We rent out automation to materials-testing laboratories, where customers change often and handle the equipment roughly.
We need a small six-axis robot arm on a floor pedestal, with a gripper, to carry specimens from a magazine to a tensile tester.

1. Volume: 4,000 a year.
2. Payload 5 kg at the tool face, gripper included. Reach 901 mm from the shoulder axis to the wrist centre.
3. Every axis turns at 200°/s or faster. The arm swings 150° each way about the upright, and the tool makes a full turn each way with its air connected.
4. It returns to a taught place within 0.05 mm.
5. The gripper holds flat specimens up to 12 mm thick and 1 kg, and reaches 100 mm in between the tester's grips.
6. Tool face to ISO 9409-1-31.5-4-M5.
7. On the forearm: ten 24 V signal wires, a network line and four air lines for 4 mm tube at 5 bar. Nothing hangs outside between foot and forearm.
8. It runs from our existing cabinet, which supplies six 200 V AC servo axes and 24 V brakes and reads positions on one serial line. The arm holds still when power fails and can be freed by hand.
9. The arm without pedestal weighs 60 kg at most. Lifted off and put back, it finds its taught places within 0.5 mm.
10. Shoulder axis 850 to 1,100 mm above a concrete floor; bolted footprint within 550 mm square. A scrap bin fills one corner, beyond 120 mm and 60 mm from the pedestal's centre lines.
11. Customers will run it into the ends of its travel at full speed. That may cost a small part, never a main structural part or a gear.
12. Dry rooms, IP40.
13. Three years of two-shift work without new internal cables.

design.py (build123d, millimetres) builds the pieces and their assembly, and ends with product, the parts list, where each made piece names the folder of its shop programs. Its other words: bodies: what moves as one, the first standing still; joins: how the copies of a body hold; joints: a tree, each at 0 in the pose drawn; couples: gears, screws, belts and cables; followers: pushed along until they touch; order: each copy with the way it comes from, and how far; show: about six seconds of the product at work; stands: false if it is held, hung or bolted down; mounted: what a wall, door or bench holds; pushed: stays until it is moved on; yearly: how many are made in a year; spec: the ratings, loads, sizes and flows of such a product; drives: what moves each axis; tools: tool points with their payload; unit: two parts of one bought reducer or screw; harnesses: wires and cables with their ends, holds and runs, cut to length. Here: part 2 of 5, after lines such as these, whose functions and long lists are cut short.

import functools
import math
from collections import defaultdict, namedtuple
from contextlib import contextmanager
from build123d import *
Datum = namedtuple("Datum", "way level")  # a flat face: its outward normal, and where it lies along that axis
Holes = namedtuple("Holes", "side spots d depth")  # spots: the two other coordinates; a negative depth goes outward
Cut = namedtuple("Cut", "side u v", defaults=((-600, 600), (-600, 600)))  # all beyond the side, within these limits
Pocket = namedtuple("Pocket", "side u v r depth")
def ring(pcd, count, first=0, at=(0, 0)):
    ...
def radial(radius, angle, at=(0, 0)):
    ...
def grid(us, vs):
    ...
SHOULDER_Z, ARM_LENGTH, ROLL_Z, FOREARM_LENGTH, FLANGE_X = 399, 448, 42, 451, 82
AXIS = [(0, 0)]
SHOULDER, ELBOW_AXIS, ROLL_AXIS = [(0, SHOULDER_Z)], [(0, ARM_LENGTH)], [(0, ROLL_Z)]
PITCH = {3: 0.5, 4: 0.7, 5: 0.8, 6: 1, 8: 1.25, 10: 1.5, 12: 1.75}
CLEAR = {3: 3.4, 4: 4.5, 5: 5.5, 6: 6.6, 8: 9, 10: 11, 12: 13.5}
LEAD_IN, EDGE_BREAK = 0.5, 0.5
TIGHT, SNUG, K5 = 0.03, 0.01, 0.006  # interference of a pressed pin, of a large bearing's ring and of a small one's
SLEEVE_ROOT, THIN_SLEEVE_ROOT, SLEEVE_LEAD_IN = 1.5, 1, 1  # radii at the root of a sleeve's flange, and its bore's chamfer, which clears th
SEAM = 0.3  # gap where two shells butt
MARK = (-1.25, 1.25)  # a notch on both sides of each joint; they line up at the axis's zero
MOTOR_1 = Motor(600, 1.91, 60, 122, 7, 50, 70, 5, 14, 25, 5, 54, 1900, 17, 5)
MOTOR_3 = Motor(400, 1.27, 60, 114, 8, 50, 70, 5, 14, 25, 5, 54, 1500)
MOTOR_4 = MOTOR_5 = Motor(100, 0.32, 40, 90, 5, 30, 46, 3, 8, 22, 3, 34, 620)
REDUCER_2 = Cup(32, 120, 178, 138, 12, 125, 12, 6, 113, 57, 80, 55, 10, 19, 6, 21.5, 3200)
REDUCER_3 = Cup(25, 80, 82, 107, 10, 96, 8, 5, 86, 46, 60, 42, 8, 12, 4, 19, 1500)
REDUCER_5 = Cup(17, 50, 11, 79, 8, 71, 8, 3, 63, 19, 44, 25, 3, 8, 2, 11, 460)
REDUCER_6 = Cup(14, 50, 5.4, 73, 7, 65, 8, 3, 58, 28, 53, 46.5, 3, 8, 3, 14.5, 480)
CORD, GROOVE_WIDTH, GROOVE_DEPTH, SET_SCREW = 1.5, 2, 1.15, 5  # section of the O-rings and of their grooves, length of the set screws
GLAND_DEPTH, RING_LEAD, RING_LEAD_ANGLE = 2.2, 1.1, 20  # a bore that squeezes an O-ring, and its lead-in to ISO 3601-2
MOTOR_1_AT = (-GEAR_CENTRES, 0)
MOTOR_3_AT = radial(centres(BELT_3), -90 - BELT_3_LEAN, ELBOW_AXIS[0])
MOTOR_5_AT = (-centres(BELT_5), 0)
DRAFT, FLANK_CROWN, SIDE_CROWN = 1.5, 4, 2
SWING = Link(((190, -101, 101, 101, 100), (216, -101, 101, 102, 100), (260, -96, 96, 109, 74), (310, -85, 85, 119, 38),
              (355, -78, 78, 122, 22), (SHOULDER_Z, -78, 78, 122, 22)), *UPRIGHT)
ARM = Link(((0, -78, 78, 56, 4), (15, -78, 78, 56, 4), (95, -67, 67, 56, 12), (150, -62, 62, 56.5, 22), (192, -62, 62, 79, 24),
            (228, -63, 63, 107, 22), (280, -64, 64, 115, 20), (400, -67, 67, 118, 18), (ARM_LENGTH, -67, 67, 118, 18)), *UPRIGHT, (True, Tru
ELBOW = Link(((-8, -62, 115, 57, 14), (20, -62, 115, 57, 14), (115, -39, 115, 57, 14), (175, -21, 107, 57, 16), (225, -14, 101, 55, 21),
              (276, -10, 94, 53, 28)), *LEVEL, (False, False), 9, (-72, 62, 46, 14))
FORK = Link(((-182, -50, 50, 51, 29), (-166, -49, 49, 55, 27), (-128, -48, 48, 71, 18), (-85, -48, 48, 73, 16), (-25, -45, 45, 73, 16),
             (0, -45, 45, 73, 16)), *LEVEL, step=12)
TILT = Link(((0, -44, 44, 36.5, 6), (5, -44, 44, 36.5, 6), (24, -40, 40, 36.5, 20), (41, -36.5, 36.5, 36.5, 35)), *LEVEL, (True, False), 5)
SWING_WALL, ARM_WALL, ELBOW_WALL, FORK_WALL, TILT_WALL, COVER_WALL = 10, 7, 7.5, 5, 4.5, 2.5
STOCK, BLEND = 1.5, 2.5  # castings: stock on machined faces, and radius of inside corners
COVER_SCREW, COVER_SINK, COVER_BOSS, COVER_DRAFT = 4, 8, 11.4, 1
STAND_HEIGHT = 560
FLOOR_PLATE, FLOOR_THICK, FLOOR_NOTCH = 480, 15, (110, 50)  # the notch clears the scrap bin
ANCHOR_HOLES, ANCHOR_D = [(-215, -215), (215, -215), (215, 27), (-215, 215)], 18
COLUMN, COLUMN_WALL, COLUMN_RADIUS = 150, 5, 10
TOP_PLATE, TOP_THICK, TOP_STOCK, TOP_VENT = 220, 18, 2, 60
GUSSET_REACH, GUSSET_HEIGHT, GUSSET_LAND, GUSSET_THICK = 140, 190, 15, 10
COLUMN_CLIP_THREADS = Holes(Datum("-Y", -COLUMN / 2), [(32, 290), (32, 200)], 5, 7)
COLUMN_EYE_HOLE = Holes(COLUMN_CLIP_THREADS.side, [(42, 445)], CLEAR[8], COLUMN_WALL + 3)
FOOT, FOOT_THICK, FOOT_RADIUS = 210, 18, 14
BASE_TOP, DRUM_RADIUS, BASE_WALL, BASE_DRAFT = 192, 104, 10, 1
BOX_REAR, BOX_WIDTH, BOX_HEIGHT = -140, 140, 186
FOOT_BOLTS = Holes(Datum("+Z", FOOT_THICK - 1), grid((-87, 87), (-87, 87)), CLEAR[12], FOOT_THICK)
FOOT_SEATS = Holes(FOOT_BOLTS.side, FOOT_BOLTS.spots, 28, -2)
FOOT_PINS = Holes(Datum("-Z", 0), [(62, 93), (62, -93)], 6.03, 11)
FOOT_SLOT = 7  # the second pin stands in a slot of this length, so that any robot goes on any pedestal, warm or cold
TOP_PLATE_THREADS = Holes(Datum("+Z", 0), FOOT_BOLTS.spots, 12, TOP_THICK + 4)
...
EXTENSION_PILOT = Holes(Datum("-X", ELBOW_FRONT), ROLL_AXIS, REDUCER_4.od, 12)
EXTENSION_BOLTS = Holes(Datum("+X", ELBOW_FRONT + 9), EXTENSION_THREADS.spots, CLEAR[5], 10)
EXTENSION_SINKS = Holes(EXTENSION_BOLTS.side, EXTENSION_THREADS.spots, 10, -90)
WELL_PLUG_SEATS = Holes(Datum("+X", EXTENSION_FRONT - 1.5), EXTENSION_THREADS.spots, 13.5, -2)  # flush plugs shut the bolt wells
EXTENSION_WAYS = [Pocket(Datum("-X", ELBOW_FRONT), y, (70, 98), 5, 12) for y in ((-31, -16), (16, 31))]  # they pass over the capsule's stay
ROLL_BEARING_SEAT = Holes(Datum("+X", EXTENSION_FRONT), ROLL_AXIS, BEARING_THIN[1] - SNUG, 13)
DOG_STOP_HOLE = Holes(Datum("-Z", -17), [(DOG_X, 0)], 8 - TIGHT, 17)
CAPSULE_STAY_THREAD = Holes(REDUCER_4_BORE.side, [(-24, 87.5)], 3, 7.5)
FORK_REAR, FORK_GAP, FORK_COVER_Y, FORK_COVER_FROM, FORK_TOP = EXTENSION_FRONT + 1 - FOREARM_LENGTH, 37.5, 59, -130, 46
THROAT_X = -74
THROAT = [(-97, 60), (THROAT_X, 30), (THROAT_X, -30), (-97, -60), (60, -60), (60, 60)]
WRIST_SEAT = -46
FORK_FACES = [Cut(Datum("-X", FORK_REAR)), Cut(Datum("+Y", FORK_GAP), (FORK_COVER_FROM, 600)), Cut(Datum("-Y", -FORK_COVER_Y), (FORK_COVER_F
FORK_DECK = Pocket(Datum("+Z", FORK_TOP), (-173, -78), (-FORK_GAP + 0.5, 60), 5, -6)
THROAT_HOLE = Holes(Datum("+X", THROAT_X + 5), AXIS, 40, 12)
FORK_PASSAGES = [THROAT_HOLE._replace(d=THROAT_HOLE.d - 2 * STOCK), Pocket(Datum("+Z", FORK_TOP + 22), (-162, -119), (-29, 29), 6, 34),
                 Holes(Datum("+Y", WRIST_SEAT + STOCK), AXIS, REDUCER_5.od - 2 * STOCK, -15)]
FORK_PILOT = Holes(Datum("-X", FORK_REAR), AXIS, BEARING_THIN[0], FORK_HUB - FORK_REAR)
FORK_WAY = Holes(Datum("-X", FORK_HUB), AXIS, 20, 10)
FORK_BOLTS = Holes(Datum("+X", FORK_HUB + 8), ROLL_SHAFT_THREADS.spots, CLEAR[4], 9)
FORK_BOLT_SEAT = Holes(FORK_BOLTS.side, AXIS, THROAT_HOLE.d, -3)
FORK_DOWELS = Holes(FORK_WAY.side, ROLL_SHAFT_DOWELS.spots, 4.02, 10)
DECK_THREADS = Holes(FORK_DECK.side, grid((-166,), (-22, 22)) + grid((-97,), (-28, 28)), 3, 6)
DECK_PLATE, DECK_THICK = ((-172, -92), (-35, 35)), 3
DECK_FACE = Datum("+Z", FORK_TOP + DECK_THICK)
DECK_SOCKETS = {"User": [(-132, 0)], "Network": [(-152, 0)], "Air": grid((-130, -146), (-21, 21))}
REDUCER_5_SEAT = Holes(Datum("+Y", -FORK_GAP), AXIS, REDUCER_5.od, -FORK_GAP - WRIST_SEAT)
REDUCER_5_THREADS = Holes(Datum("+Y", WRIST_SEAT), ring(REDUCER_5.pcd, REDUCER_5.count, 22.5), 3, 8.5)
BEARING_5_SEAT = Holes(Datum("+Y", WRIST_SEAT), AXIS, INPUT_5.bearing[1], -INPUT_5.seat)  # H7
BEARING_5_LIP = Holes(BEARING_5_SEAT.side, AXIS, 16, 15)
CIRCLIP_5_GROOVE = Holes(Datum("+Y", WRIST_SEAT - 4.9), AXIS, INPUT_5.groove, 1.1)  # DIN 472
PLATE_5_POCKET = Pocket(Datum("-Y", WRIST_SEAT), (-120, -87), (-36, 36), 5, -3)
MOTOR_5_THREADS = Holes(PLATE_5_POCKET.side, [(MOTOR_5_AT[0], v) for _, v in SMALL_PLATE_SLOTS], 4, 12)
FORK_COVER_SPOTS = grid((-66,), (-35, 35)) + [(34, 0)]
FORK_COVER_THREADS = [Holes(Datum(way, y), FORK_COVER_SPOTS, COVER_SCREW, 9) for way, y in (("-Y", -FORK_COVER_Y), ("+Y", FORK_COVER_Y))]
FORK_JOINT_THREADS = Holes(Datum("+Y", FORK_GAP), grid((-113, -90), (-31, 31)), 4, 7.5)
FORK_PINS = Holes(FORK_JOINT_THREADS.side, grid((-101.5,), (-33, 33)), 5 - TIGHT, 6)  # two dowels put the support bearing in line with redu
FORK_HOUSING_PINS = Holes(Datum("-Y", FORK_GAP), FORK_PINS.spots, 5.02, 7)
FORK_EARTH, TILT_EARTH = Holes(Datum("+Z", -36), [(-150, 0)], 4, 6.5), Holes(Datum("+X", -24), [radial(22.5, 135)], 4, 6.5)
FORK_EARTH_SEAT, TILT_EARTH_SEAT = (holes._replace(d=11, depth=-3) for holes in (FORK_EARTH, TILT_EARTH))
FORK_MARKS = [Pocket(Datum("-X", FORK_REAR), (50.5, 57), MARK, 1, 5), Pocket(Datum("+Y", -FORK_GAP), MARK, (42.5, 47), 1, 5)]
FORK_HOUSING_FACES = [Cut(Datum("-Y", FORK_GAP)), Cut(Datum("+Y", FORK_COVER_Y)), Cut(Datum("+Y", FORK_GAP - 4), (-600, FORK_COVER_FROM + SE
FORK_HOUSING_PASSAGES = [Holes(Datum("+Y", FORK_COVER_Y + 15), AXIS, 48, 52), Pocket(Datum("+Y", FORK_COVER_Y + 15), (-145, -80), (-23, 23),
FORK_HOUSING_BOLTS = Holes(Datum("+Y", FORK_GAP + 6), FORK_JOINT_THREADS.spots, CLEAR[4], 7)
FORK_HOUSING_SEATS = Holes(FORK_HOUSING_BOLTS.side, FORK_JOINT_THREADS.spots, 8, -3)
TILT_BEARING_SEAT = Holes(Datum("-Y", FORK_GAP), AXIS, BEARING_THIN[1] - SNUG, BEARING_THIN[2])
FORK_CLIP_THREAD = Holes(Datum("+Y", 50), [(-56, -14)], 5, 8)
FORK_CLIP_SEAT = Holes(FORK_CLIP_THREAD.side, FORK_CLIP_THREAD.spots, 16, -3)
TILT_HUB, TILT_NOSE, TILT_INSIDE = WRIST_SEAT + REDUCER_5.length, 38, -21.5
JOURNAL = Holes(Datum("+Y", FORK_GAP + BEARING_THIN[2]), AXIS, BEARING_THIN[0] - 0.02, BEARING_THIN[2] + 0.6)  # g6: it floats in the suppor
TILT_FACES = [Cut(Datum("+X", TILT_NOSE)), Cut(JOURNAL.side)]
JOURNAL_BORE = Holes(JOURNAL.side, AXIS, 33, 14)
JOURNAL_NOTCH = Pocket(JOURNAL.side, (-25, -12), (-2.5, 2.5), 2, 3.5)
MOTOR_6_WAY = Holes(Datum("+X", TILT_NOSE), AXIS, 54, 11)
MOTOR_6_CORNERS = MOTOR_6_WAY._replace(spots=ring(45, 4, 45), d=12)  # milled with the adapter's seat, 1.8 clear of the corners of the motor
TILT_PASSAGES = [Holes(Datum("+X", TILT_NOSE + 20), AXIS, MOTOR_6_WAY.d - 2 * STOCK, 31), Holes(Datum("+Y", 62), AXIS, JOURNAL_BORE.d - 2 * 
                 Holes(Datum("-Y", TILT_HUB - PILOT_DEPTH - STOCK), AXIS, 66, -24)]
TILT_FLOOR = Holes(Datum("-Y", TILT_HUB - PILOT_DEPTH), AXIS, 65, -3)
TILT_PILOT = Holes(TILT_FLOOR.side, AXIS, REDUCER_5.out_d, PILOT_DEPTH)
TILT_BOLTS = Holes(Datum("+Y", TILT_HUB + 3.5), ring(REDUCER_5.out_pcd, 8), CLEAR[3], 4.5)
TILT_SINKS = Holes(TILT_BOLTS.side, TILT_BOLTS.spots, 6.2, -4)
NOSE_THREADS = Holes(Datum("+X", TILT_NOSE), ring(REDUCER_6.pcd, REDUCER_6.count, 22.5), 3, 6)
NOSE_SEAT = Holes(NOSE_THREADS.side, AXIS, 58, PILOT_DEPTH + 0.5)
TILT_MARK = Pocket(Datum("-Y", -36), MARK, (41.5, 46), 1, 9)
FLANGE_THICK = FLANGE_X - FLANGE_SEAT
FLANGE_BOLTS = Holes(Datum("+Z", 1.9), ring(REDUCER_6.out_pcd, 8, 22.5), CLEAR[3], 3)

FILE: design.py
FLANGE_SINKS = Holes(FLANGE_BOLTS.side, FLANGE_BOLTS.spots, 6, -3)  # the low heads lie under the shoulder, and leave the pilot its 6 mm
FLANGE_MARK = Pocket(Datum("+Z", 4), MARK, (28, 32.5), 1, 3)
FLANGE_THREADS = Holes(Datum("+Z", FLANGE_THICK), ring(31.5, 4, 45), 5, 12)
FLANGE_PIN = Holes(FLANGE_THREADS.side, [radial(31.5 / 2, 90)], 5, 6)

# ---------------------------------------------------------------- Tool

UNION_LENGTH, UNION_NECK, UNION_D, UNION_RING, UNION_LUG = 42, 44, 58, (4, 26), 3
UNION_STAY, UNION_PORTS = (REDUCER_6.pcd / 2, 0), Holes(Datum("-X", -36), grid((-6, 6), (18,)), 9, 11)
TOOL_PLATE, TOOL_PLATE_THICK = ((-30, 30), (-26, 42)), 12
TOOL_PLATE_BOLTS = Holes(Datum("+Z", 6), FLANGE_THREADS.spots, CLEAR[5], 7)
TOOL_PLATE_SINKS = Holes(TOOL_PLATE_BOLTS.side, FLANGE_THREADS.spots, 10, -6)
GRIPPER_THREADS = Holes(Datum("+Z", TOOL_PLATE_THICK), grid((-23, 23), (-16, 26)), 5, 14)
TOOL_PLATE_AIR = Holes(GRIPPER_THREADS.side, grid((-6, 6), (0,)), 3.4, 13)
UNION_PINS, GRIPPER_PINS = Holes(Datum("-Z", 0), ring(31.5, 2, 90), 5 - TIGHT, 6), Holes(GRIPPER_THREADS.side, grid((-23, 23), (5,)), 5 - TIGHT, 6)
PIN_HOLE, PIN_HOLE_DEPTH, PIN_SLOT = 5.02, 7, 6  # union and gripper are ordered with a hole for one dowel and a slot of this length for the other
AIR_RING = 4
AIR_RING_SEATS = [Holes(side, TOOL_PLATE_AIR.spots, 7.5, 1.15) for side in (Datum("-Z", 0), GRIPPER_THREADS.side)]
GRIPPER_THICK, JAW_STROKE, JAW_OPEN, JAW_LENGTH, JAW_THICK, JAW_GUIDE = 32, 8, 4, 24, 8, 50
FINGER_LENGTH, FINGER_HEIGHT, FINGER_TIP, FINGER_THICK = 140, 26, 16, 10
FINGER_PAD, PAD_THICK = (36, 14), 2
JAW_BACK = PAD_THICK + FINGER_THICK + JAW_THICK
FINGER_THREADS = Holes(Datum("+Z", FINGER_THICK), [(7, 0), (17, 0)], 4, 12)
GRIPPER_BOLTS = Holes(Datum("+Z", GRIPPER_THICK - 6), GRIPPER_THREADS.spots, CLEAR[5], GRIPPER_THICK)
JAW_BOLTS = Holes(Datum("+X", JAW_BACK), [(TOOL_PLATE[1][1] + 1 + u, GRIPPER_THICK / 2) for u, _ in FINGER_THREADS.spots], CLEAR[4], JAW_THICK)
VALVE, VALVE_AT, VALVE_PLUG = (16, 62, 52), (-110, -14), (16, 14, 16)
VALVE_THREADS = Holes(DECK_FACE, grid(VALVE_AT[:1], (-28, -12)), 3, 4.5)
VALVE_RELIEF = Holes(FORK_DECK.side, VALVE_THREADS.spots, 4.5, 2.5)
VALVE_TOP = Datum("+Z", DECK_FACE.level + VALVE[2])
VALVE_BOLTS = Holes(Datum("+Z", DECK_FACE.level + 26), VALVE_THREADS.spots, CLEAR[3], 26)
VALVE_PLUG_THREAD = Holes(VALVE_TOP, [(VALVE_AT[0], 9)], 3, 6)
VALVE_PORTS = [Holes(Datum("+Z", VALVE_TOP.level + 5), grid(VALVE_AT[:1], (-38, -3.5)), 9, 5),
               Holes(Datum("-Y", VALVE_AT[1] - VALVE[1] / 2 - 5), grid(VALVE_AT[:1], (74, 86)), 9, 5)]
FOOT_BOLT, COLLAR, NUT, PLUG_GRIP = 35, 3, 3.5, 7
WASHERS = {4: (9, 4.3, 0.8), 5: (10, 5.3, 1), 8: (15, 8.4, 1.6), 10: (20, 10.5, 2), 12: (24, 13, 2.5)}  # ISO 7089, and for M8 the small ISO 7092; 300 HV
TOOTHED_WASHERS = {4: (8, 4.3, 0.5), 5: (10, 5.3, 0.6)}  # DIN 6798 A, drawn pressed flat and without teeth
CLIP_WIDTH, CLIP_FOOT, CLIP_BAND = 12, 1.8, 2.3
TRUNK, FOREARM_LEADS, HOSES, CAPSULE_LEADS, SIGNAL_LEADS, WRIST_LEADS, FLOOR_LEADS, CELL = 14.3, 13.2, 10, 8.5, 6, 4.8, 25, (14.3, 50)  # what the clips hold


# ---------------------------------------------------------------- Sculpted bodies

def row_outline(x, y0, y1, z, r):
    """The outline across X at x: y0 to y1 wide, z high to both sides of the parting; drafted, crowned flanks and corners of radius r."""
    lean, low, high = (math.radians(t) for t in (DRAFT, FLANK_CROWN, 90 - SIDE_CROWN))
    a, b = (y1 - y0) / 2 - r * (math.cos(low) - math.cos(high)), z - r * (math.sin(high) - math.sin(low))
    p, q, u, v = math.cos(lean) - math.cos(low), math.cos(high), math.sin(low) - math.sin(lean), 1 - math.sin(high)
    spots = [((y1 - y0) / 2, 0)]
    for radius, first, last in (((a * v - b * q) / (p * v - u * q), lean, low), (r, low, high)):
        s, h = spots[-1]
        spots += [(s + radius * (math.cos(t) - math.cos(first)), h + radius * (math.sin(t) - math.sin(first))) for t in ((first + last) / 2, last)]
    spots += [(0, z), *((-s, h) for s, h in spots[::-1])]
    return Wire([Edge.make_three_point_arc(*((x, (y0 + y1) / 2 + way * s, way * h) for s, h in spots[k:k + 3])) for way in (1, -1) for k in range(0, 10, 2)])


def even(rows, step):
    """Rows at even steps, on curves that pass through the given ones and never overshoot them."""
    steps = [math.hypot(b[0] - a[0], max(abs(v - u) for u, v in zip(a[1:4], b[1:4]))) for a, b in zip(rows, rows[1:])]
    rates = [[(v - u) / h for u, v in zip(a, b)] for a, b, h in zip(rows, rows[1:], steps)]
    slopes = [rates[0], *([2 * p * q / (p + q) if p * q > 0 else 0 for p, q in zip(a, b)] for a, b in zip(rates, rates[1:])), rates[-1]]
    out, count = [], round(sum(steps) / step) + 1
    for i in range(count):
        s, k = i * sum(steps) / (count - 1), 0
        while k < len(steps) - 1 and s > steps[k]:
            s, k = s - steps[k], k + 1
        t, h = s / steps[k], steps[k]
        out.append([(1 + 2 * t) * (1 - t) ** 2 * a + t * (1 - t) ** 2 * h * p + t * t * (3 - 2 * t) * b + t * t * (t - 1) * h * q
                    for a, b, p, q in zip(rows[k], rows[k + 1], slopes[k], slopes[k + 1])])
    return out


@functools.cache
def skin(link, wall=0):
    """A link's outer body, lofted through its rows; with wall, the room inside it. A barrel closes an end row about the joint's axis."""
    rows, last = link.rows, len(link.rows) - 1

    def inset(k, i):
        a, b = rows[max(k - 1, 0)], rows[min(k + 1, last)]
        return wall * math.hypot(1, (b[i] - a[i]) / (b[0] - a[0]))

    sized = [(x, y0 + inset(k, 1), y1 - inset(k, 2), z - inset(k, 3), max(r - max(inset(k, i) for i in (1, 2, 3)), 3)) for k, (x, y0, y1, z, r) in enumerate(rows)]
    if link.tail:
        _, y0, y1, z, r = sized[0]
        end, *radii = link.tail
        for turn in range(80, 0, -5):
            ahead = (max(radii) - wall) * (1 - math.cos(math.radians(turn)))
            low, high, side = (q - wall - math.sqrt((q - wall) ** 2 - max(q - wall - ahead, 0) ** 2) for q in radii)
            sized.insert(0, (end + wall + ahead, y0 + low, y1 - high, z - side, r))
    wires = [row_outline(*row) for row in even(sized, link.step)]
    faces = [f for f in Solid.make_loft(wires).faces() if f.geom_type != GeomType.PLANE]
    for wire, row, way, barrel in zip((wires[0], wires[-1]), (sized[0], sized[-1]), (1, -1), link.barrels):
        if barrel:
            half = Face(wire).split(Plane((row[0], 0, 0), z_dir=(0, way, 0)))
            faces += [Face.revolve(e, 180, Axis((row[0], 0, 0), (0, 0, 1))) for e in half.edges().filter_by(GeomType.CIRCLE)]
        else:
            faces.append(Face(wire))
    return Plane((0, 0, 0), link.along, link.pull) * Solid(Shell(faces))


# ---------------------------------------------------------------- Features

def normal(side):
    return Vector(*(float(f"{side.way[0]}1") * (axis == side.way[1]) for axis in "XYZ"))


def point(side, spot, out=0):
    across = list(spot)
    across.insert("XYZ".index(side.way[1]), side.level)
    return Vector(*across) + normal(side) * out


def seat(side, spot=(0, 0), out=0):
    """A place on a face, with z pointing out of it."""
    return Plane(point(side, spot, out), (0, 1, 0) if side.way[1] == "X" else (1, 0, 0), normal(side)).location


def slope_seat(outline, edge, share, y):
    """A place on one edge of a fork's gap, with z pointing into the gap."""
    a, b = (Vector(x, y, z) for x, z in outline[edge:edge + 2])
    return Plane(a + (b - a) * share, b - a, (b - a).cross(Vector(0, 1, 0))).location


def turned(*outline):
    """A body of revolution about z, from (radius, z) corners; a third size rounds its corner."""
    section = Face(Wire.make_polygon([(r, 0, z) for r, z, *_ in outline]))
    for r, z, blend in (corner for corner in outline if len(corner) == 3):
        section = section.fillet_2d(blend, section.vertices().sort_by_distance((r, 0, z))[:1])
    return Solid.revolve(section, 360, Axis.Z)


def tube(outer, inner, low, high):
    return turned((inner / 2, low), (outer / 2, low), (outer / 2, high), (inner / 2, high))


def block(x, y, z):
    return Solid.make_box(x[1] - x[0], y[1] - y[0], z[1] - z[0], Plane((x[0], y[0], z[0])))


def hexagon(flats, low, high):
    return Solid.extrude(Face(Wire.make_polygon([(*p, low) for p in ring(flats / math.cos(math.pi / 6), 6, 30)])), (0, 0, high - low))


def window(cut, out=0, grow=0):
    (u0, u1), (v0, v1) = cut.u, cut.v
    return Wire.make_polygon([point(cut.side, spot, out) for spot in ((u0 - grow, v0 - grow), (u1 + grow, v0 - grow), (u1 + grow, v1 + grow), (u0 - grow, v1 + grow))])


def beyond(cut, out=0, shrink=0, draft=0, reach=300):
    """All that lies beyond a face, within its limits; with draft it widens outward."""
    return Solid.make_loft([window(cut, out, -shrink), window(cut, out + reach, reach * math.tan(math.radians(draft)) - shrink)], ruled=True)


def solids_of(*features):
    found = []
    for f in features:
        if isinstance(f, Cut):
            found.append(Solid.extrude(Face(window(f)), normal(f.side) * 600))
        elif isinstance(f, Pocket):
            outline = Face(window(f))
            found.append(Solid.extrude(outline.fillet_2d(f.r, outline.vertices()), normal(f.side) * -f.depth))
        else:
            found += [tube(f.d, 0, *sorted((0, -f.depth))).moved(seat(f.side, spot) * Rot(0, 0, 17)) for spot in f.spots]
    return found


def remove(*features):
    """Faces, pockets and plain holes."""
    for feature in features:
        add(solids_of(feature), mode=Mode.SUBTRACT)


def end_walls(room, *cuts):
    """Ends a casting's room at flat walls, with round corners."""
    for cut in cuts:
        remove(cut)
        fillet(room.faces().filter_by(GeomType.PLANE).sort_by(Axis((0, 0, 0), normal(cut.side)))[-1].edges(), BLEND)


def bore(*features, lead=LEAD_IN):
    """Fitting bores, with a lead-in."""
    for f in features:
        r = f.d / 2
        cutter = turned((0, -f.depth), (r, -f.depth), (r, -lead), (r + lead + 1.2, 1.2), (r, 2), (0, 2))
        add([cutter.moved(seat(f.side, spot) * Rot(0, 0, 17)) for spot in f.spots], mode=Mode.SUBTRACT)


def gland(f):
    """A bore that squeezes an O-ring, with a shallow lead-in."""
    r, flare = f.d / 2, RING_LEAD * math.tan(math.radians(RING_LEAD_ANGLE))
    cutter = turned((0, -f.depth), (r, -f.depth), (r, -RING_LEAD), (r + flare, 0), (0, 0))
    add([cutter.moved(seat(f.side, spot)) for spot in f.spots], mode=Mode.SUBTRACT)


def ring_grooves(*features):
    for f in features:
        add([tube(f.d, f.d - 2 * GROOVE_WIDTH, -f.depth, 0).moved(seat(f.side, spot)) for spot in f.spots], mode=Mode.SUBTRACT)


def tapped_hole(f):
    """It is drilled three pitches deeper than the thread."""
    core, floor = round(f.d - PITCH[f.d] + 0.01, 1) / 2, -f.depth - 3 * PITCH[f.d]
    return turned((0, floor), (core, floor), (core, -f.depth), (f.d / 2, -f.depth), (f.d / 2, 0.5), (0, 0.5))


def tap(*features):
    for f in features:
        add([tapped_hole(f).moved(seat(f.side, spot)) for spot in f.spots], mode=Mode.SUBTRACT)


def bosses(holes, d, depth, out=30):
    """Leaves metal round these holes: taken out of a casting's room."""
    add([tube(d, 0, -depth, out).moved(seat(holes.side, spot) * Rot(0, 0, 17)) for spot in holes.spots], mode=Mode.SUBTRACT)


def gap(outline, right, left, grow=0):
    """The gap of a fork: a side outline with round corners, drawn across the link."""
    face = Face(Wire.make_polygon([(x, right - grow, z) for x, z in outline]))
    rim = face.fillet_2d(8, face.vertices()).outer_wire()
    if grow:
        rim = face.outer_wire().offset_2d(grow, Kind.INTERSECTION)
    return Solid.extrude(Face(rim), (0, left - right + 2 * grow, 0))


# Pairs of buffers end axis 2 in front and axis 3 both ways
Buffer = namedtuple("Buffer", "d height stud thread")
SMALL_BUFFER, LARGE_BUFFER = Buffer(15, 7, 6, Holes(Datum("+Z", 0), AXIS, 4, 7.5)), Buffer(25, 15, 8, Holes(Datum("+Z", 0), AXIS, 6, 10))
WELL_D, WELL_DEPTH = 33, 7
SWING_BUFFERS = [(LARGE_BUFFER, slope_seat(SADDLE, 2, 0.3, y) * Pos(0, 0, -WELL_DEPTH)) for y in (-20, 20)]
ARM_BUFFERS = [*((LARGE_BUFFER, slope_seat(CROTCH, 0, 0.75, y)) for y in (-35, 35)), *((SMALL_BUFFER, slope_seat(CROTCH, 2, 0.2, y)) for y in (-14, 14))]


def buffer_bosses(buffers):
    add([tube(b.thread.d + 8, 0, -b.thread.depth - 1.1 * b.thread.d, 0).moved(at) for b, at in buffers], mode=Mode.SUBTRACT)


def buffer_holes(buffers):
    add([tapped_hole(b.thread).moved(at) for b, at in buffers], mode=Mode.SUBTRACT)


# ---------------------------------------------------------------- Base

def base_outside():
    with BuildPart() as body:
        with BuildSketch(Plane.XY.offset(-STOCK)):  # connector box
            with Locations((BOX_REAR / 2 - 5, 0)):
                RectangleRounded(-BOX_REAR, BOX_WIDTH, 10)
        extrude(amount=BOX_HEIGHT + STOCK, taper=BASE_DRAFT)
        fillet(body.edges().group_by(Axis.Z)[-1], 4)
        with BuildSketch(Plane.XY.offset(FOOT_THICK - 2)):  # drum
            Circle(DRUM_RADIUS)
        extrude(amount=BASE_TOP + STOCK - FOOT_THICK + 2, taper=BASE_DRAFT)
        fillet(body.edges(Select.NEW).filter_by(lambda e: e.center().Z > FOOT_THICK), 3)
        with BuildSketch(Plane.XY.offset(-STOCK)):  # foot
            RectangleRounded(FOOT, FOOT, FOOT_RADIUS)
        extrude(amount=FOOT_THICK + STOCK, taper=BASE_DRAFT)
    return body.part


def base_room():
    ledge = CASE_SEAT - 15
    with BuildPart() as room:
        with BuildSketch(Plane.XY.offset(FOOT_THICK)):
            Circle(DRUM_RADIUS - BASE_WALL)
        extrude(amount=ledge - FOOT_THICK, taper=BASE_DRAFT)
        fillet(room.edges().filter_by(Plane.XY), BLEND)
        add(block((BOX_REAR + 10, -60), (-60, 60), (FOOT_THICK, ledge)))
        add(block((BOX_REAR + 10, 2 - DRUM_RADIUS), (-60, 60), (10, BOX_HEIGHT - BASE_WALL)))
        bosses(PANEL_THREADS, 12, 14)
        bosses(BASE_EARTH, 12, 10, STOCK)
        x, (y, z) = BASE_EARTH.side.level, BASE_EARTH.spots[0]
        add(block((x + 1, x + 9), (-BOX_WIDTH / 2, y), (z - 5, z + 5)), mode=Mode.SUBTRACT)  # its web to the wall
        add(tube(BOTTOM_OPENING, 0, -20, FOOT_THICK))
        add(tube(BOTTOM_RECESS.d - 2 * STOCK, 0, -20, BOTTOM_RECESS.depth - STOCK))
        add(tube(CASE_BODY + 5, 0, ledge, BASE_TOP))
        add(tube(CASE_D - 2 * STOCK, 0, CASE_SEAT + STOCK, BASE_TOP + 20))
        with BuildSketch(Plane.XY.offset(ledge - 2)):  # way in for the motor
            with Locations(MOTOR_1_AT):
                Rectangle(CASE_D / 2, PAD_WIDTH + 3)
            Circle(PAD_REACH + 1, mode=Mode.INTERSECT)
        extrude(amount=CASE_SEAT + STOCK + 2 - ledge)
        add(tube(MOTOR_1.cap + 4, 0, 0, FOOT_THICK + 2).moved(Pos(*MOTOR_1_AT)))
        add(solids_of(BASE_WINDOW))
    return room.part


def make_base():
    with BuildPart() as base:
        add(base_outside())
        add(base_room(), mode=Mode.SUBTRACT)
        remove(*BASE_FACES, FOOT_SEATS, FOOT_BOLTS, BASE_EARTH_SEAT)
        hole_and_slot(*FOOT_PINS, FOOT_SLOT)
        bore(BASE_RECESS, BOTTOM_RECESS)
        tap(CASE_THREADS, BOTTOM_THREADS, PANEL_THREADS, POINTER_THREADS, BASE_EARTH)
    return base.part


def motor_pad(grow=0):
    with BuildSketch() as pad:
        with Locations((MOTOR_1_AT[0] + PAD_WIDTH / 2, 0)):
            Rectangle(PAD_REACH, PAD_WIDTH + 2 * grow, align=(Align.MAX, Align.CENTER))
        Circle(PAD_REACH + grow, mode=Mode.INTERSECT)
        fillet(pad.vertices(), 6 + grow)
    return pad.sketch


def gear_case_outside():
    with BuildPart() as body:
        with BuildSketch(Plane.XY.offset(BASE_TOP + STOCK)):
            Circle(CASE_D / 2 + STOCK)
        extrude(amount=CASE_SEAT - BASE_TOP - 2 * STOCK, taper=DRAFT)
        for d, top, low in ((CASE_BODY, CASE_SEAT, CASE_FLOOR), (SUMP_D, CASE_FLOOR, CASE_BOTTOM - STOCK)):  # round the reducer and the wheel
            with BuildSketch(Plane.XY.offset(top)):
                Circle(d / 2)
            extrude(amount=low - top, taper=DRAFT)
        with BuildSketch(Plane.XY.offset(CASE_SEAT)):
            add(motor_pad())
        extrude(amount=CASE_BOTTOM - CASE_SEAT - STOCK, taper=DRAFT)
    return body.part


def case_shoulder():
    """The outline round the body and the motor's pad, blended so that a mill can follow it."""
    with BuildSketch() as outline:
        Circle(CASE_BODY / 2 + 0.5)
        add(motor_pad(0.3))
        fillet(outline.vertices().filter_by(lambda v: -CASE_BODY / 2 < v.X < 0), 11)
    return outline.sketch


def make_gear_case():
    with BuildPart() as case:
        add(gear_case_outside())
        remove(*CASE_PASSAGES, Cut(Datum("+Z", BASE_TOP)), Cut(CASE_FACE), CASE_BOLT_SEATS, CASE_BOLTS, STOP_SEAT_NOTCH, BASE_POST_SEATS)
        remove(TUBE_1_SEAT, PINION_CHAMBER, GREASE_SEATS, GREASE_PORTS)
        gland(TUBE_1_GLAND)
        add(tube(CASE_D + 10, CASE_D - CASE_PLAY, CASE_SEAT - 3, BASE_TOP), mode=Mode.SUBTRACT)  # pilot
        with BuildSketch(Plane.XY.offset(CASE_SEAT)):  # seat on the base's ledge
            Circle(CASE_D / 2 + 2)
            add(case_shoulder(), mode=Mode.SUBTRACT)
        extrude(amount=-3, mode=Mode.SUBTRACT)
        bore(CASE_BORE, MOTOR_1_PILOT)
        ring_grooves(MOTOR_1_GROOVE)
        tap(REDUCER_1_THREADS, MOTOR_1_THREADS, TUBE_1_THREADS, BASE_POST_THREADS, STOP_SEAT_THREADS)
    return case.part


# ---------------------------------------------------------------- Swing

def swing_relief(grow=0):
    """The flared front of the gap."""
    back, reach = 15, 100
    (inner, near), (outer, far) = ((RELIEF_FROM + r, SWING_GAP + grow + r * math.tan(math.radians(RELIEF_FLARE))) for r in (-back, reach))
    slope = slope_seat(SADDLE, 2, 0.05, 0)
    with BuildPart() as relief:
        add(turned((inner, -near), (outer, -far), (outer, far), (inner, near)).moved(seat(Datum("+Y", 0), *SHOULDER)))
        add(block((-back / 2, reach), (-far, far), (-grow, reach)).moved(slope), mode=Mode.INTERSECT)
        if not grow:
            fillet(relief.faces().sort_by(slope.z_axis)[0].edges().filter_by(GeomType.HYPERBOLA), CHEEK_ROOT)
    return relief.part


def swing_gap():
    with BuildPart() as space:
        add(gap(SADDLE, -SWING_GAP, SWING_GAP))
        fillet(space.edges().filter_by(Plane.XZ), CHEEK_ROOT)
        add(swing_relief())
        add(solids_of(Holes(Datum("+Y", SHOULDER_FLOOR.side.level + STOCK), SHOULDER, SHOULDER_POCKET, -40)))
        add([tube(WELL_D, 0, 0, 2 * WELL_DEPTH).moved(at) for _, at in SWING_BUFFERS])
        with BuildSketch(Plane(seat(STOP_LUG_FACE.side, STOP_BLOCK_AT, STOCK))):  # the lug that the lower arm leans back onto
            RectangleRounded(*STOP_BLOCK[:2], 5)
        extrude(amount=SADDLE_Z - STOP_LUG_TOP - 5, mode=Mode.SUBTRACT)
    return space.part


def skirt_room():
    with BuildPart() as room:
        add(solids_of(SKIRT))
        with BuildSketch(Plane.XY.offset(SWING_BOTTOM + 3.5)):  # the stop's cradle
            Polygon((75, -8), (SKIRT_BORE / 2, -16), (SKIRT_BORE, 0), (SKIRT_BORE / 2, 16), (75, 8), align=None)
            pierce([radial(STOP_RADIUS, way * (180 - STOP_ANGLE)) for way in (-1, 1)], STOP_SLEEVE + 0.4)
        extrude(amount=STOP_HEIGHT, mode=Mode.SUBTRACT)
    return room.part


def swing_room():
    with BuildPart() as room:
        add(skin(SWING, SWING_WALL))
        end_walls(room, Cut(Datum("-Z", SWING_FLOOR)))
        add([gap(SADDLE, -SWING_GAP, SWING_GAP, 6), swing_relief(6)], mode=Mode.SUBTRACT)
        remove(Holes(Datum("-Y", SHOULDER_SEAT - SHOULDER_WEB), SHOULDER, SHOULDER_POCKET + 2 * SHOULDER_WEB, 50))  # web and wall round reducer 2
        for reach, z in ((SHOULDER_WEB, (CHEEK_SHELF[0], SHOULDER_Z)), (30, CHEEK_SHELF)):  # the web's apron and its shelf
            add(block((-90, 90), (SHOULDER_SEAT - reach, SHOULDER_SEAT), z), mode=Mode.SUBTRACT)
        add([block(x, (-SWING_GAP - CHEEK_FOOT_THICK, -SWING_GAP), (SWING_SEAT, CHEEK_FOOT_TOP)) for x in CHEEK_FEET], mode=Mode.SUBTRACT)
        bosses(Holes(SHOULDER_BOLTS.side, SHOULDER, 0, 0), 80, 10)
        bosses(SWING_COVER_THREADS[0], 14, 50)
        bosses(SWING_JOINT_THREADS, 14, 12, 5)
        bosses(SWING_POST_THREAD, 12, 12, 5)
        bosses(SADDLE_THREADS, 14, 13, 0)
        x, y = STOP_BLOCK_AT
        add(block((-110, x + STOP_BLOCK[0] / 2), (y - 6, y + 6), (SWING_SEAT, SADDLE_Z)), mode=Mode.SUBTRACT)  # rib under the stop's lug
        add([tube(WELL_D + 10, 0, -7, WELL_DEPTH).moved(at) for _, at in SWING_BUFFERS], mode=Mode.SUBTRACT)
        add(block((0, WELL_D), (-5, 5), (-2 * WELL_DEPTH, 0)).moved(slope_seat(SADDLE, 2, 0.3, 0)), mode=Mode.SUBTRACT)  # web between the buffers' wells
        buffer_bosses(SWING_BUFFERS)
    return room.part

def make_swing_housing():
    with BuildPart() as swing:
        add(skin(SWING))
        add(swing_gap(), mode=Mode.SUBTRACT)
        remove(*SWING_FACES)
        add([swing_room(), skirt_room()], mode=Mode.SUBTRACT)
        remove(*SWING_PASSAGES, SWING_UNDERSIDE, SWING_BOLT_SEATS, SWING_BOLTS, SHOULDER_FLOOR, SHOULDER_BOLTS, STOP_LUG_FACE, *SWING_MARKS)
        bore(SWING_PILOT, SWING_SEAL_SEAT, SHOULDER_PILOT)
        ring_grooves(SWING_GROOVE)
        tap(SWING_COVER_THREADS[0], SWING_JOINT_THREADS, SWING_POST_THREAD, SADDLE_THREADS, STOP_BLOCK_THREADS)
        buffer_holes(SWING_BUFFERS)
    return swing.part


def swing_housing_room():
    with BuildPart() as room:
        add(skin(SWING, SWING_WALL))
        end_walls(room, Cut(Datum("-Y", SWING_GAP + 6)))
        bosses(SWING_COVER_THREADS[1], 21, 14)
        bosses(SWING_HOUSING_BOLTS, 16, 20, 50)
        bosses(SWING_EARTH, 12, 14, STOCK)
    return room.part


def make_swing_cable_housing():
    with BuildPart() as housing:
        add(skin(SWING))
        remove(*SWING_HOUSING_FACES)
        add(swing_housing_room(), mode=Mode.SUBTRACT)
        remove(*SWING_HOUSING_PASSAGES, SWING_HOUSING_SINKS, SWING_HOUSING_BOLTS, SWING_EARTH_SEAT)
        tap(SWING_COVER_THREADS[1], SWING_EARTH)
    return housing.part


# ---------------------------------------------------------------- Lower arm

def arm_gap():
    return gap(CROTCH, -ARM_GAP, ARM_GAP + 15)


def arm_room():
    with BuildPart() as room:
        add(skin(ARM, ARM_WALL))
        add(gap(CROTCH, -ARM_GAP, 130, CROTCH_WALL), mode=Mode.SUBTRACT)
        bosses(Holes(MOTOR_2_FACE.side, AXIS, 0, 0), REDUCER_2.od + 14, 60, STOCK)  # bulkhead between motor 2 and its reducer
        bosses(Holes(Datum("+Y", ELBOW_SEAT), ELBOW_AXIS, 0, 0), REDUCER_3.od + 20, 11)
        bosses(BEARING_3_SEAT, 42, 22)
        add(block((-70, 70), (-ARM_COVER_Y - STOCK, ARM_WALL - ARM_COVER_Y), CHEEK_BOX), mode=Mode.SUBTRACT)
        add(solids_of(CHEEK_WINDOW))
        with BuildSketch(Plane.XZ.offset(ARM_GAP + CROTCH_WALL)) as haunches:
            Polygon(*HAUNCH, align=None)
            fillet(haunches.vertices().sort_by_distance(HAUNCH[0])[0], WINDOW_RADIUS)
            mirror(about=Plane.YZ)
        extrude(amount=ARM_COVER_Y + STOCK - ARM_GAP - CROTCH_WALL, mode=Mode.SUBTRACT)
        for x in ((-70, MOTOR_3_AT[0] - 33), (MOTOR_3_AT[0] + 33, 70)):  # ledges for the plate of motor 3
            add(block(x, (MOTOR_3_SEAT - STOCK, -ARM_GAP - CROTCH_WALL), LEDGE_Z), mode=Mode.SUBTRACT)
        add(block((-70, 70), (-RIB_WIDTH, ARM_WEB - RIB_WIDTH), ARM_WEB_Z), mode=Mode.SUBTRACT)
        for z in RIB_Z:
            add(block(RIB_X, (-RIB_WIDTH, STOCK), (z - RIB_WIDTH / 2, z + RIB_WIDTH / 2)), mode=Mode.SUBTRACT)
        x, z = CELL_THREAD.spots[0]
        add(block((-70, x + 6), (-RIB_WIDTH, 0), (z - 6, z + 6)), mode=Mode.SUBTRACT)
        bosses(ARM_COVER_THREADS[0], 14, 24)
        bosses(BOARD_COVER_THREADS, 15, 14, 5)
        bosses(ARM_JOINT_THREADS, 14, 17, 5)
        for x, z in ARM_JOINT_THREADS.spots[:3]:  # webs from the walls to three of the bosses
            add(block(sorted((x, 2 * x)), (ARM_GAP - 16, ARM_GAP + 4), (z - 5, z + 5)), mode=Mode.SUBTRACT)
        buffer_bosses(ARM_BUFFERS)
    return room.part


def make_lower_arm():
    with BuildPart() as arm:
        add(skin(ARM))
        add(arm_gap(), mode=Mode.SUBTRACT)
        remove(*ARM_FACES)
        add(arm_room(), mode=Mode.SUBTRACT)
        remove(*ARM_PASSAGES, MOTOR_2_FACE, BEARING_3_LIP, CIRCLIP_3_GROOVE, PLATE_3_POCKET, RIB_FACE, SHOULDER_SLEEVE_FACE, *ARM_MARKS)
        bore(REDUCER_2_SEAT, MOTOR_2_PILOT, REDUCER_3_SEAT, BEARING_3_SEAT)
        bore(SHOULDER_SLEEVE_SEAT, lead=SLEEVE_LEAD_IN)
        ring_grooves(MOTOR_2_GROOVE)
        tap(REDUCER_2_THREADS, MOTOR_2_THREADS, ARM_POST_THREAD, ARM_EARTH, REDUCER_3_THREADS, PLATE_3_THREADS, ARM_COVER_THREADS[0],
            ARM_JOINT_THREADS, BOARD_COVER_THREADS, BOARD_THREADS, ARM_CLIP_THREADS, CELL_THREAD)
        buffer_holes(ARM_BUFFERS)
    return arm.part


def arm_housing_room():
    with BuildPart() as room:
        add(skin(ARM, ARM_WALL))
        end_walls(room, Cut(Datum("-Y", ARM_GAP + ARM_WALL)))
        bosses(ARM_COVER_THREADS[1], 14, 30)
        bosses(ARM_HOUSING_CLIP, 12, 30)
        bosses(ARM_HOUSING_BOLTS, 14, 5, 1)
        bosses(SLEEVE_BORE, 84, 5, 1)
    return room.part


def make_arm_cable_housing():
    with BuildPart() as housing:
        add(skin(ARM))
        remove(*ARM_HOUSING_FACES)
        add(arm_housing_room(), mode=Mode.SUBTRACT)
        remove(*ARM_HOUSING_PASSAGES, *ARM_HOUSING_SEATS, ARM_HOUSING_BOLTS)
        bore(SLEEVE_BORE, lead=SLEEVE_LEAD_IN)
        tap(ARM_COVER_THREADS[1], ARM_HOUSING_CLIP, SLEEVE_THREADS)
    return housing.part


# ---------------------------------------------------------------- Elbow housing and extension

def elbow_room():
    with BuildPart() as room:
        add(skin(ELBOW, ELBOW_WALL))
        end_walls(room, Cut(Datum("-X", ELBOW_REAR + 7)), Cut(Datum("+X", ELBOW_FRONT - 12)))
        bosses(ELBOW_BOLT_SEAT, 118, 60, STOCK)  # web and wall round reducer 3
        x = MOTOR_4_THREADS.side.level
        for y in ((-60, -21), (21, 60)):  # lugs for the plate of motor 4
            add(block((x - STOCK, x + 9), y, (79, ELBOW_TOP - 2)), mode=Mode.SUBTRACT)
        for holes, inward, thick in ((ELBOW_CLIP_THREAD, 7, 7), (FRONT_CLIP_THREAD, 5, 7), (LOOP_CLIP_THREAD, 16, 20)):  # brackets for the clips
            (x, y), z = holes.spots[0], holes.side.level
            add(block((x - 6, x + 6), (y - inward, 60), (z - thick, z)), mode=Mode.SUBTRACT)
        bosses(ELBOW_EARTH, 12, 9, STOCK)
        for way in (-1, 1):
            add(block((STOP_PADS[0] - 3, STOP_PADS[1] + 3), sorted((way * (STOP_PADS_APART / 2 + 1), way * 60)), (ELBOW_TOP - 4, 120)), mode=Mode.SUBTRACT)
        bosses(TOP_COVER_THREADS, 13.5, 14)
        bosses(REAR_COVER_THREADS, 12, 14)
        bosses(EXTENSION_THREADS, 12, 18)
        bosses(EYE_THREAD, 22, 13)
    return room.part


def make_elbow_housing():
    with BuildPart() as housing:
        add(skin(ELBOW))
        remove(*ELBOW_FACES)
        add(elbow_room(), mode=Mode.SUBTRACT)
        remove(*ELBOW_PASSAGES, ELBOW_FLOOR, ELBOW_BOLT_SEAT, ELBOW_BOLTS, LEAD_WAY, EYE_SEAT, MOTOR_4_LUGS, ELBOW_EARTH_SEAT, ELBOW_MARK)
        bore(ELBOW_PILOT, REDUCER_4_BORE)
        tap(REDUCER_4_THREADS, EXTENSION_THREADS, TOP_COVER_THREADS, REAR_COVER_THREADS, EYE_THREAD, MOTOR_4_THREADS, CAPSULE_STAY_THREAD,
            ELBOW_CLIP_THREAD, FRONT_CLIP_THREAD, LOOP_CLIP_THREAD, ELBOW_EARTH)
    return housing.part


def extension_room():
    with BuildPart() as room:
        add(skin(ELBOW, ELBOW_WALL))
        end_walls(room, Cut(Datum("-X", ELBOW_FRONT + 10)), Cut(Datum("+X", EXTENSION_FRONT - 8)))
        bosses(ROLL_BEARING_SEAT, 64, 16)
        bosses(DOG_STOP_HOLE, 18, 15)
    return room.part


def make_extension():
    with BuildPart() as extension:
        add(skin(ELBOW))
        remove(*EXTENSION_FACES)
        add(extension_room(), mode=Mode.SUBTRACT)
        remove(*EXTENSION_PASSAGES, EXTENSION_SINKS, WELL_PLUG_SEATS, EXTENSION_BOLTS, *EXTENSION_WAYS, DOG_STOP_HOLE, EXTENSION_MARK)
        bore(EXTENSION_PILOT, ROLL_BEARING_SEAT)
    return extension.part


# ---------------------------------------------------------------- Forearm fork and tilt housing

def fork_gap():
    return gap(THROAT, -FORK_GAP, FORK_GAP + 15)


def fork_room():
    with BuildPart() as room:
        add(skin(FORK, FORK_WALL))
        end_walls(room, Cut(Datum("-X", FORK_BOLTS.side.level)))
        add(gap(THROAT, -FORK_GAP, 90, FORK_WALL), mode=Mode.SUBTRACT)
        bosses(FORK_BOLT_SEAT, FORK_BOLT_SEAT.d + 10, 2, STOCK)
        bosses(BEARING_5_SEAT, REDUCER_5.od + 12, 30)  # bulkhead of reducer 5
        add(block((FORK_REAR, THROAT_X), (-35, 80), (FORK_TOP - 9, 60)), mode=Mode.SUBTRACT)  # deck
        for z in ((-50, -22), (22, 50)):  # lugs for the plate of motor 5
            add(block((MOTOR_5_AT[0] - 7, MOTOR_5_AT[0] + 7), (WRIST_SEAT - STOCK, WRIST_SEAT + 9), z), mode=Mode.SUBTRACT)
        bosses(FORK_COVER_THREADS[0], 13, 20)
        bosses(FORK_EARTH, 10, 12, STOCK)
        for z in ((-50, -25), (25, 50)):  # pads for the cable housing
            add(block((-118, -76), (FORK_GAP - 11, FORK_GAP + 5), z), mode=Mode.SUBTRACT)
    return room.part


def make_forearm_fork():
    with BuildPart() as fork:
        add(skin(FORK))
        add(fork_gap(), mode=Mode.SUBTRACT)
        remove(*FORK_FACES, FORK_DECK)
        add(fork_room(), mode=Mode.SUBTRACT)
        remove(*FORK_PASSAGES, THROAT_HOLE, FORK_BOLT_SEAT, FORK_BOLTS, FORK_DOWELS)
        remove(BEARING_5_LIP, CIRCLIP_5_GROOVE, PLATE_5_POCKET, VALVE_RELIEF, FORK_PINS, FORK_EARTH_SEAT, *FORK_MARKS)
        bore(FORK_PILOT, FORK_WAY, REDUCER_5_SEAT, BEARING_5_SEAT)
        tap(DECK_THREADS, REDUCER_5_THREADS, MOTOR_5_THREADS, FORK_COVER_THREADS[0], FORK_JOINT_THREADS, FORK_EARTH)
    return fork.part


def fork_housing_room():
    with BuildPart() as room:
        add(skin(FORK, FORK_WALL))
        remove(Cut(Datum("-Y", FORK_GAP + FORK_WALL)))
        bosses(TILT_BEARING_SEAT, 62, 10)
        bosses(FORK_COVER_THREADS[1], 13, 20)
        bosses(FORK_HOUSING_BOLTS, 12, 5, 1)
        bosses(FORK_CLIP_THREAD, 12, 10, STOCK)
    return room.part


def make_fork_cable_housing():
    with BuildPart() as housing:
        add(skin(FORK))
        remove(*FORK_HOUSING_FACES)
        add(fork_housing_room(), mode=Mode.SUBTRACT)
        remove(*FORK_HOUSING_PASSAGES, FORK_HOUSING_SEATS, FORK_HOUSING_BOLTS, FORK_HOUSING_PINS, FORK_CLIP_SEAT)
        bore(TILT_BEARING_SEAT)
        tap(FORK_COVER_THREADS[1], FORK_CLIP_THREAD)
    return housing.part


def tilt_outside():
    with BuildPart() as body:
        add(skin(TILT))
        with BuildSketch(Plane(seat(JOURNAL.side, out=-12))):  # journal for the support bearing
            Circle(JOURNAL.d / 2 + STOCK + 0.3)
        extrude(amount=14, taper=DRAFT)
    return body.part


def tilt_room():
    with BuildPart() as room:
        add(skin(TILT, TILT_WALL))
        remove(Cut(Datum("-Y", TILT_INSIDE)), Cut(Datum("+X", TILT_NOSE - 10)))
        bosses(TILT_EARTH, 10, 16, STOCK)
        x, (y, z) = TILT_EARTH.side.level, TILT_EARTH.spots[0]
        add(block((x - 16, x - 1), (TILT_INSIDE - 1, y), (z - 4, z + 4)), mode=Mode.SUBTRACT)  # its web to the wall
    return room.part


def make_tilt_housing():
    with BuildPart() as housing:
        add(tilt_outside())
        remove(*TILT_FACES)
        add(tilt_room(), mode=Mode.SUBTRACT)
        remove(*TILT_PASSAGES, MOTOR_6_WAY, MOTOR_6_CORNERS, TILT_FLOOR, TILT_SINKS, TILT_BOLTS, TILT_EARTH_SEAT, TILT_MARK, JOURNAL_NOTCH)
        r = JOURNAL.d / 2
        add(turned((r - LEAD_IN, 0), (r, -LEAD_IN), (r, -JOURNAL.depth), (r + 5, -JOURNAL.depth), (r + 5, 0)).moved(seat(JOURNAL.side)), mode=Mode.SUBTRACT)
        bore(TILT_PILOT, JOURNAL_BORE, NOSE_SEAT)
        tap(NOSE_THREADS, TILT_EARTH)
    return housing.part


# ---------------------------------------------------------------- Moulded covers

Cover = namedtuple("Cover", "link cut spots notches", defaults=((),))
GATE_ROOM = 0.3  # the seam is so much wider where a cover is gated on its end, to clear the gate's vestige
SWING_COVER = Cover(SWING, Cut(Datum("+Y", SWING_COVER_Y), v=(SWING_COVER_FROM + GATE_ROOM, 600)), SWING_COVER_SPOTS)
ARM_COVER = Cover(ARM, Cut(Datum("+Y", ARM_COVER_Y), v=(ARM_COVER_FROM, 600)), ARM_COVER_SPOTS)
BOARD_COVER = Cover(ARM, Cut(Datum("+Y", BOARD_COVER_Y), v=(BOARD_COVER_FROM + GATE_ROOM, BOARD_COVER_TO)), BOARD_COVER_THREADS.spots)
TOP_COVER = Cover(ELBOW, Cut(TOP_SEAT, TOP_COVER_SPAN), TOP_COVER_THREADS.spots,
                  [Cut(TOP_SEAT, STOP_PADS, sorted((way * STOP_PADS_APART / 2, way * 90))) for way in (-1, 1)])
REAR_COVER = Cover(ELBOW, ELBOW_FACES[1], REAR_COVER_THREADS.spots)
FORK_COVER = Cover(FORK, Cut(Datum("+Y", FORK_COVER_Y), (FORK_COVER_FROM + GATE_ROOM, 600)), FORK_COVER_SPOTS)
COVER_RISE = 60
COVER_FLARE = COVER_RISE * math.tan(math.radians(COVER_DRAFT))


def cover_limits(cover, inset=SEAM, draft=COVER_DRAFT):
    with BuildPart() as limits:
        add(beyond(cover.cut, shrink=inset, draft=-draft))
        for notch in cover.notches:
            add(beyond(notch, shrink=-inset, draft=draft), mode=Mode.SUBTRACT)
    return limits.part


def cover_outside(cover):
    """The link's skin beyond the cover's seat, with a well for each screw."""
    hole, sink = CLEAR[COVER_SCREW] / 2, COVER_SINK / 2
    well = turned((0, 0), (hole, 0), (hole + 0.05, COVER_WALL), (sink, COVER_WALL), (sink + COVER_FLARE, COVER_RISE), (0, COVER_RISE))
    with BuildPart() as body:
        add(skin(cover.link))
        add(cover_limits(cover), mode=Mode.INTERSECT)
        add([well.moved(seat(cover.cut.side, spot) * Rot(0, 0, 17)) for spot in cover.spots], mode=Mode.SUBTRACT)
    return body.part


def cover_room(cover):
    boss = turned((0, -1), (COVER_BOSS / 2, -1), (COVER_BOSS / 2 + COVER_FLARE, COVER_RISE), (0, COVER_RISE))
    with BuildPart() as room:
        add(skin(cover.link, COVER_WALL))
        add([boss.moved(seat(cover.cut.side, spot) * Rot(0, 0, 17)) for spot in cover.spots], mode=Mode.SUBTRACT)
    return room.part


def make_cover(cover):
    with BuildPart() as shell:
        add(cover_outside(cover))
        add(cover_room(cover), mode=Mode.SUBTRACT)
    return shell.part


def make_swing_cover():
    return make_cover(SWING_COVER)


def make_arm_cover():
    return make_cover(ARM_COVER)


def make_board_cover():
    return make_cover(BOARD_COVER)

def make_elbow_top_cover():
    return make_cover(TOP_COVER)


def make_elbow_rear_cover():
    return make_cover(REAR_COVER)


def make_fork_cover():
    return make_cover(FORK_COVER)


# ---------------------------------------------------------------- Pedestal

def pierce(spots, d):
    with Locations(spots):
        Circle(d / 2, mode=Mode.SUBTRACT)


def floor_plate_blank():
    with BuildPart() as blank:
        with BuildSketch() as flat:
            Rectangle(FLOOR_PLATE, FLOOR_PLATE)
            with Locations(FLOOR_NOTCH):
                Rectangle(FLOOR_PLATE, FLOOR_PLATE, align=Align.MIN, mode=Mode.SUBTRACT)
            fillet(flat.vertices(), 8)
            pierce(ANCHOR_HOLES, ANCHOR_D)
        extrude(amount=FLOOR_THICK)
    return blank.part


def make_floor_plate():
    with BuildPart() as plate:
        add(floor_plate_blank())
        chamfer(plate.faces().sort_by(Axis.Z)[-1].edges(), EDGE_BREAK)
    return plate.part


def make_column():
    with BuildPart() as column:
        with BuildSketch(Plane.XY.offset(FLOOR_THICK)):
            RectangleRounded(COLUMN, COLUMN, COLUMN_RADIUS)
            RectangleRounded(COLUMN - 2 * COLUMN_WALL, COLUMN - 2 * COLUMN_WALL, COLUMN_RADIUS - COLUMN_WALL, mode=Mode.SUBTRACT)
        extrude(amount=STAND_HEIGHT - TOP_THICK - FLOOR_THICK)
        tap(COLUMN_CLIP_THREADS)
        remove(COLUMN_EYE_HOLE)
    return column.part


def make_gusset():
    with BuildPart() as gusset:
        with BuildSketch():  # the cropped corner clears the column's weld
            Polygon((GUSSET_THICK, 0), (GUSSET_REACH, 0), (GUSSET_REACH, GUSSET_LAND), (GUSSET_LAND, GUSSET_HEIGHT), (0, GUSSET_HEIGHT), (0, GUSSET_THICK), align=None)
        extrude(amount=GUSSET_THICK)
    return gusset.part


def top_plate_blank():
    with BuildPart() as blank:
        with BuildSketch(Plane.XY.offset(-TOP_THICK)):
            RectangleRounded(TOP_PLATE, TOP_PLATE, 12)
            pierce(AXIS, TOP_VENT)
        extrude(amount=TOP_THICK + TOP_STOCK)
    return blank.part


def make_top_plate():
    with BuildPart() as plate:
        add(top_plate_blank())
        remove(Cut(TOP_PLATE_THREADS.side), TOP_PLATE_PINS)
        for side in (0, -1):
            chamfer(plate.faces().sort_by(Axis.Z)[side].outer_wire().edges(), EDGE_BREAK)
        tap(TOP_PLATE_THREADS)
    return plate.part


# ---------------------------------------------------------------- Plates, lids and gaskets

def make_bottom_cover():
    with BuildPart() as cover:
        with BuildSketch(Plane.XY.offset(BOTTOM_RECESS.depth - GASKET)):
            Circle(BOTTOM_RECESS.d / 2 - 0.5)
            pierce(BOTTOM_THREADS.spots, CLEAR[4])
        extrude(amount=-BOTTOM_COVER_THICK)
    return cover.part


def make_bottom_gasket():
    with BuildPart() as gasket:
        with BuildSketch(Plane.XY.offset(BOTTOM_RECESS.depth)):
            Circle(BOTTOM_RECESS.d / 2 - 0.5)
            pierce(AXIS, BOTTOM_OPENING)
            pierce(BOTTOM_THREADS.spots, CLEAR[4])
        extrude(amount=-GASKET_SHEET)
    return gasket.part


def make_connector_panel():
    with BuildPart() as panel:
        with BuildSketch(Plane.YZ.offset(PANEL_FACE.level)):
            with Locations((0, PANEL_MIDDLE)):
                RectangleRounded(*PANEL_SIZE, 7)
            pierce(PANEL_THREADS.spots, CLEAR[4])
            for kind, spots in PANEL_SOCKETS.items():
                pierce(spots, SOCKETS[kind].thread + 0.3)
        extrude(amount=PANEL_THICK)
        tap(SOCKET_FRAME_THREADS)
    return panel.part


def make_socket_frame():
    with BuildPart() as frame:
        with BuildSketch(Plane.YZ.offset(PANEL_FACE.level)):
            with Locations(PANEL_SOCKETS["Network"]):
                RectangleRounded(*SOCKET_FRAME, 3)
                RectangleRounded(*SOCKET_FRAME_WINDOW, 2, mode=Mode.SUBTRACT)
            pierce(SOCKET_FRAME_THREADS.spots, CLEAR[3])
        extrude(amount=-SOCKET_FRAME_THICK)
    return frame.part


def make_zero_pointer():
    with BuildPart() as pointer:
        with BuildSketch(Plane.XY.offset(BOX_HEIGHT)):
            Polygon(*POINTER, align=None)
            pierce(POINTER_BOLTS.spots, POINTER_BOLTS.d)
        extrude(amount=POINTER_THICK)
    return pointer.part


def make_panel_gasket():
    with BuildPart() as gasket:
        with BuildSketch(Plane.YZ.offset(BOX_REAR)):
            with Locations((0, PANEL_MIDDLE)):
                RectangleRounded(*PANEL_SIZE, 7)
            pierce(PANEL_THREADS.spots, CLEAR[4])
        extrude(amount=-GASKET_SHEET)
        remove(BASE_WINDOW)
    return gasket.part


def make_saddle_cover():
    with BuildPart() as cover:
        with BuildSketch(Plane.XY.offset(SADDLE_Z)):
            RectangleRounded(SADDLE_COVER, SADDLE_COVER, SADDLE_COVER_RADIUS)
            pierce(SADDLE_THREADS.spots, CLEAR[4])
        extrude(amount=SADDLE_COVER_THICK)
    return cover.part


def make_deck_plate():
    with BuildPart() as plate:
        add(solids_of(Pocket(DECK_FACE, *DECK_PLATE, 6, DECK_THICK)))
        remove(Holes(DECK_FACE, DECK_THREADS.spots, CLEAR[3], DECK_THICK))
        for kind, spots in DECK_SOCKETS.items():
            remove(Holes(DECK_FACE, spots, SOCKETS[kind].thread + 0.3, DECK_THICK))
        tap(VALVE_THREADS)
    return plate.part


def sliding_plate(size, corner, slots, hooks, motor, threads):
    """A motor's plate; it slides along x to tension the belt."""
    with BuildPart() as plate:
        with BuildSketch():
            RectangleRounded(*size, corner)
            pierce(AXIS, motor.pilot + 0.2)
            pierce(hooks, HOOK_D)
            with Locations(slots):
                SlotCenterToCenter(SLOT_TRAVEL, CLEAR[4], mode=Mode.SUBTRACT)
        extrude(amount=threads.side.level)
        tap(threads)
    return plate.part


def make_motor_plate_3():
    return sliding_plate(PLATE_3, 15, PLATE_3_SLOTS, PLATE_3_HOOKS, MOTOR_3, MOTOR_3_THREADS)


def make_small_motor_plate():
    return sliding_plate(SMALL_PLATE, 5, SMALL_PLATE_SLOTS, SMALL_PLATE_HOOKS, MOTOR_4, SMALL_PLATE_THREADS)


def make_tie_plate():
    """The harness is tied to it through two slots."""
    with BuildPart() as plate:
        with BuildSketch():
            with Locations(((TIE_PLATE[0] - TIE_PLATE[1]) / 2, 0)):
                RectangleRounded(*TIE_PLATE, 3)
            pierce(AXIS, CLEAR[5])
            with Locations((TIE_AT, 0)), GridLocations(TIE_BRIDGE, 0, 2, 1):
                SlotOverall(*TIE_SLOT, rotation=90, mode=Mode.SUBTRACT)
        extrude(amount=TIE_PLATE_THICK)
    return plate.part


def bracket_leg():
    """The bracket's leg, with its height along x. Two heat-stabilised ties go through closed slots, so they can't walk off."""
    with BuildSketch() as leg:
        with Locations((2 * BRACKET_THICK, 0)):
            Rectangle(BRACKET_HEIGHT - 2 * BRACKET_THICK, BRACKET_WIDTH, align=(Align.MIN, Align.CENTER))
        fillet(leg.vertices().group_by(Axis.X)[-1], 3)
        with Locations(grid(BRACKET_TIES, (-TIE_BRIDGE / 2, TIE_BRIDGE / 2))):
            SlotOverall(*TIE_SLOT, mode=Mode.SUBTRACT)
    return leg.sketch


def bracket_foot(reach):
    with BuildSketch() as foot:
        with Locations((reach, 0)):
            Rectangle(reach + BRACKET_WIDTH / 2 - 1, BRACKET_WIDTH, align=(Align.MAX, Align.CENTER))
        fillet(foot.vertices().group_by(Axis.X)[0], BRACKET_WIDTH / 2 - 1)
        pierce(AXIS, CLEAR[5])
    return foot.sketch
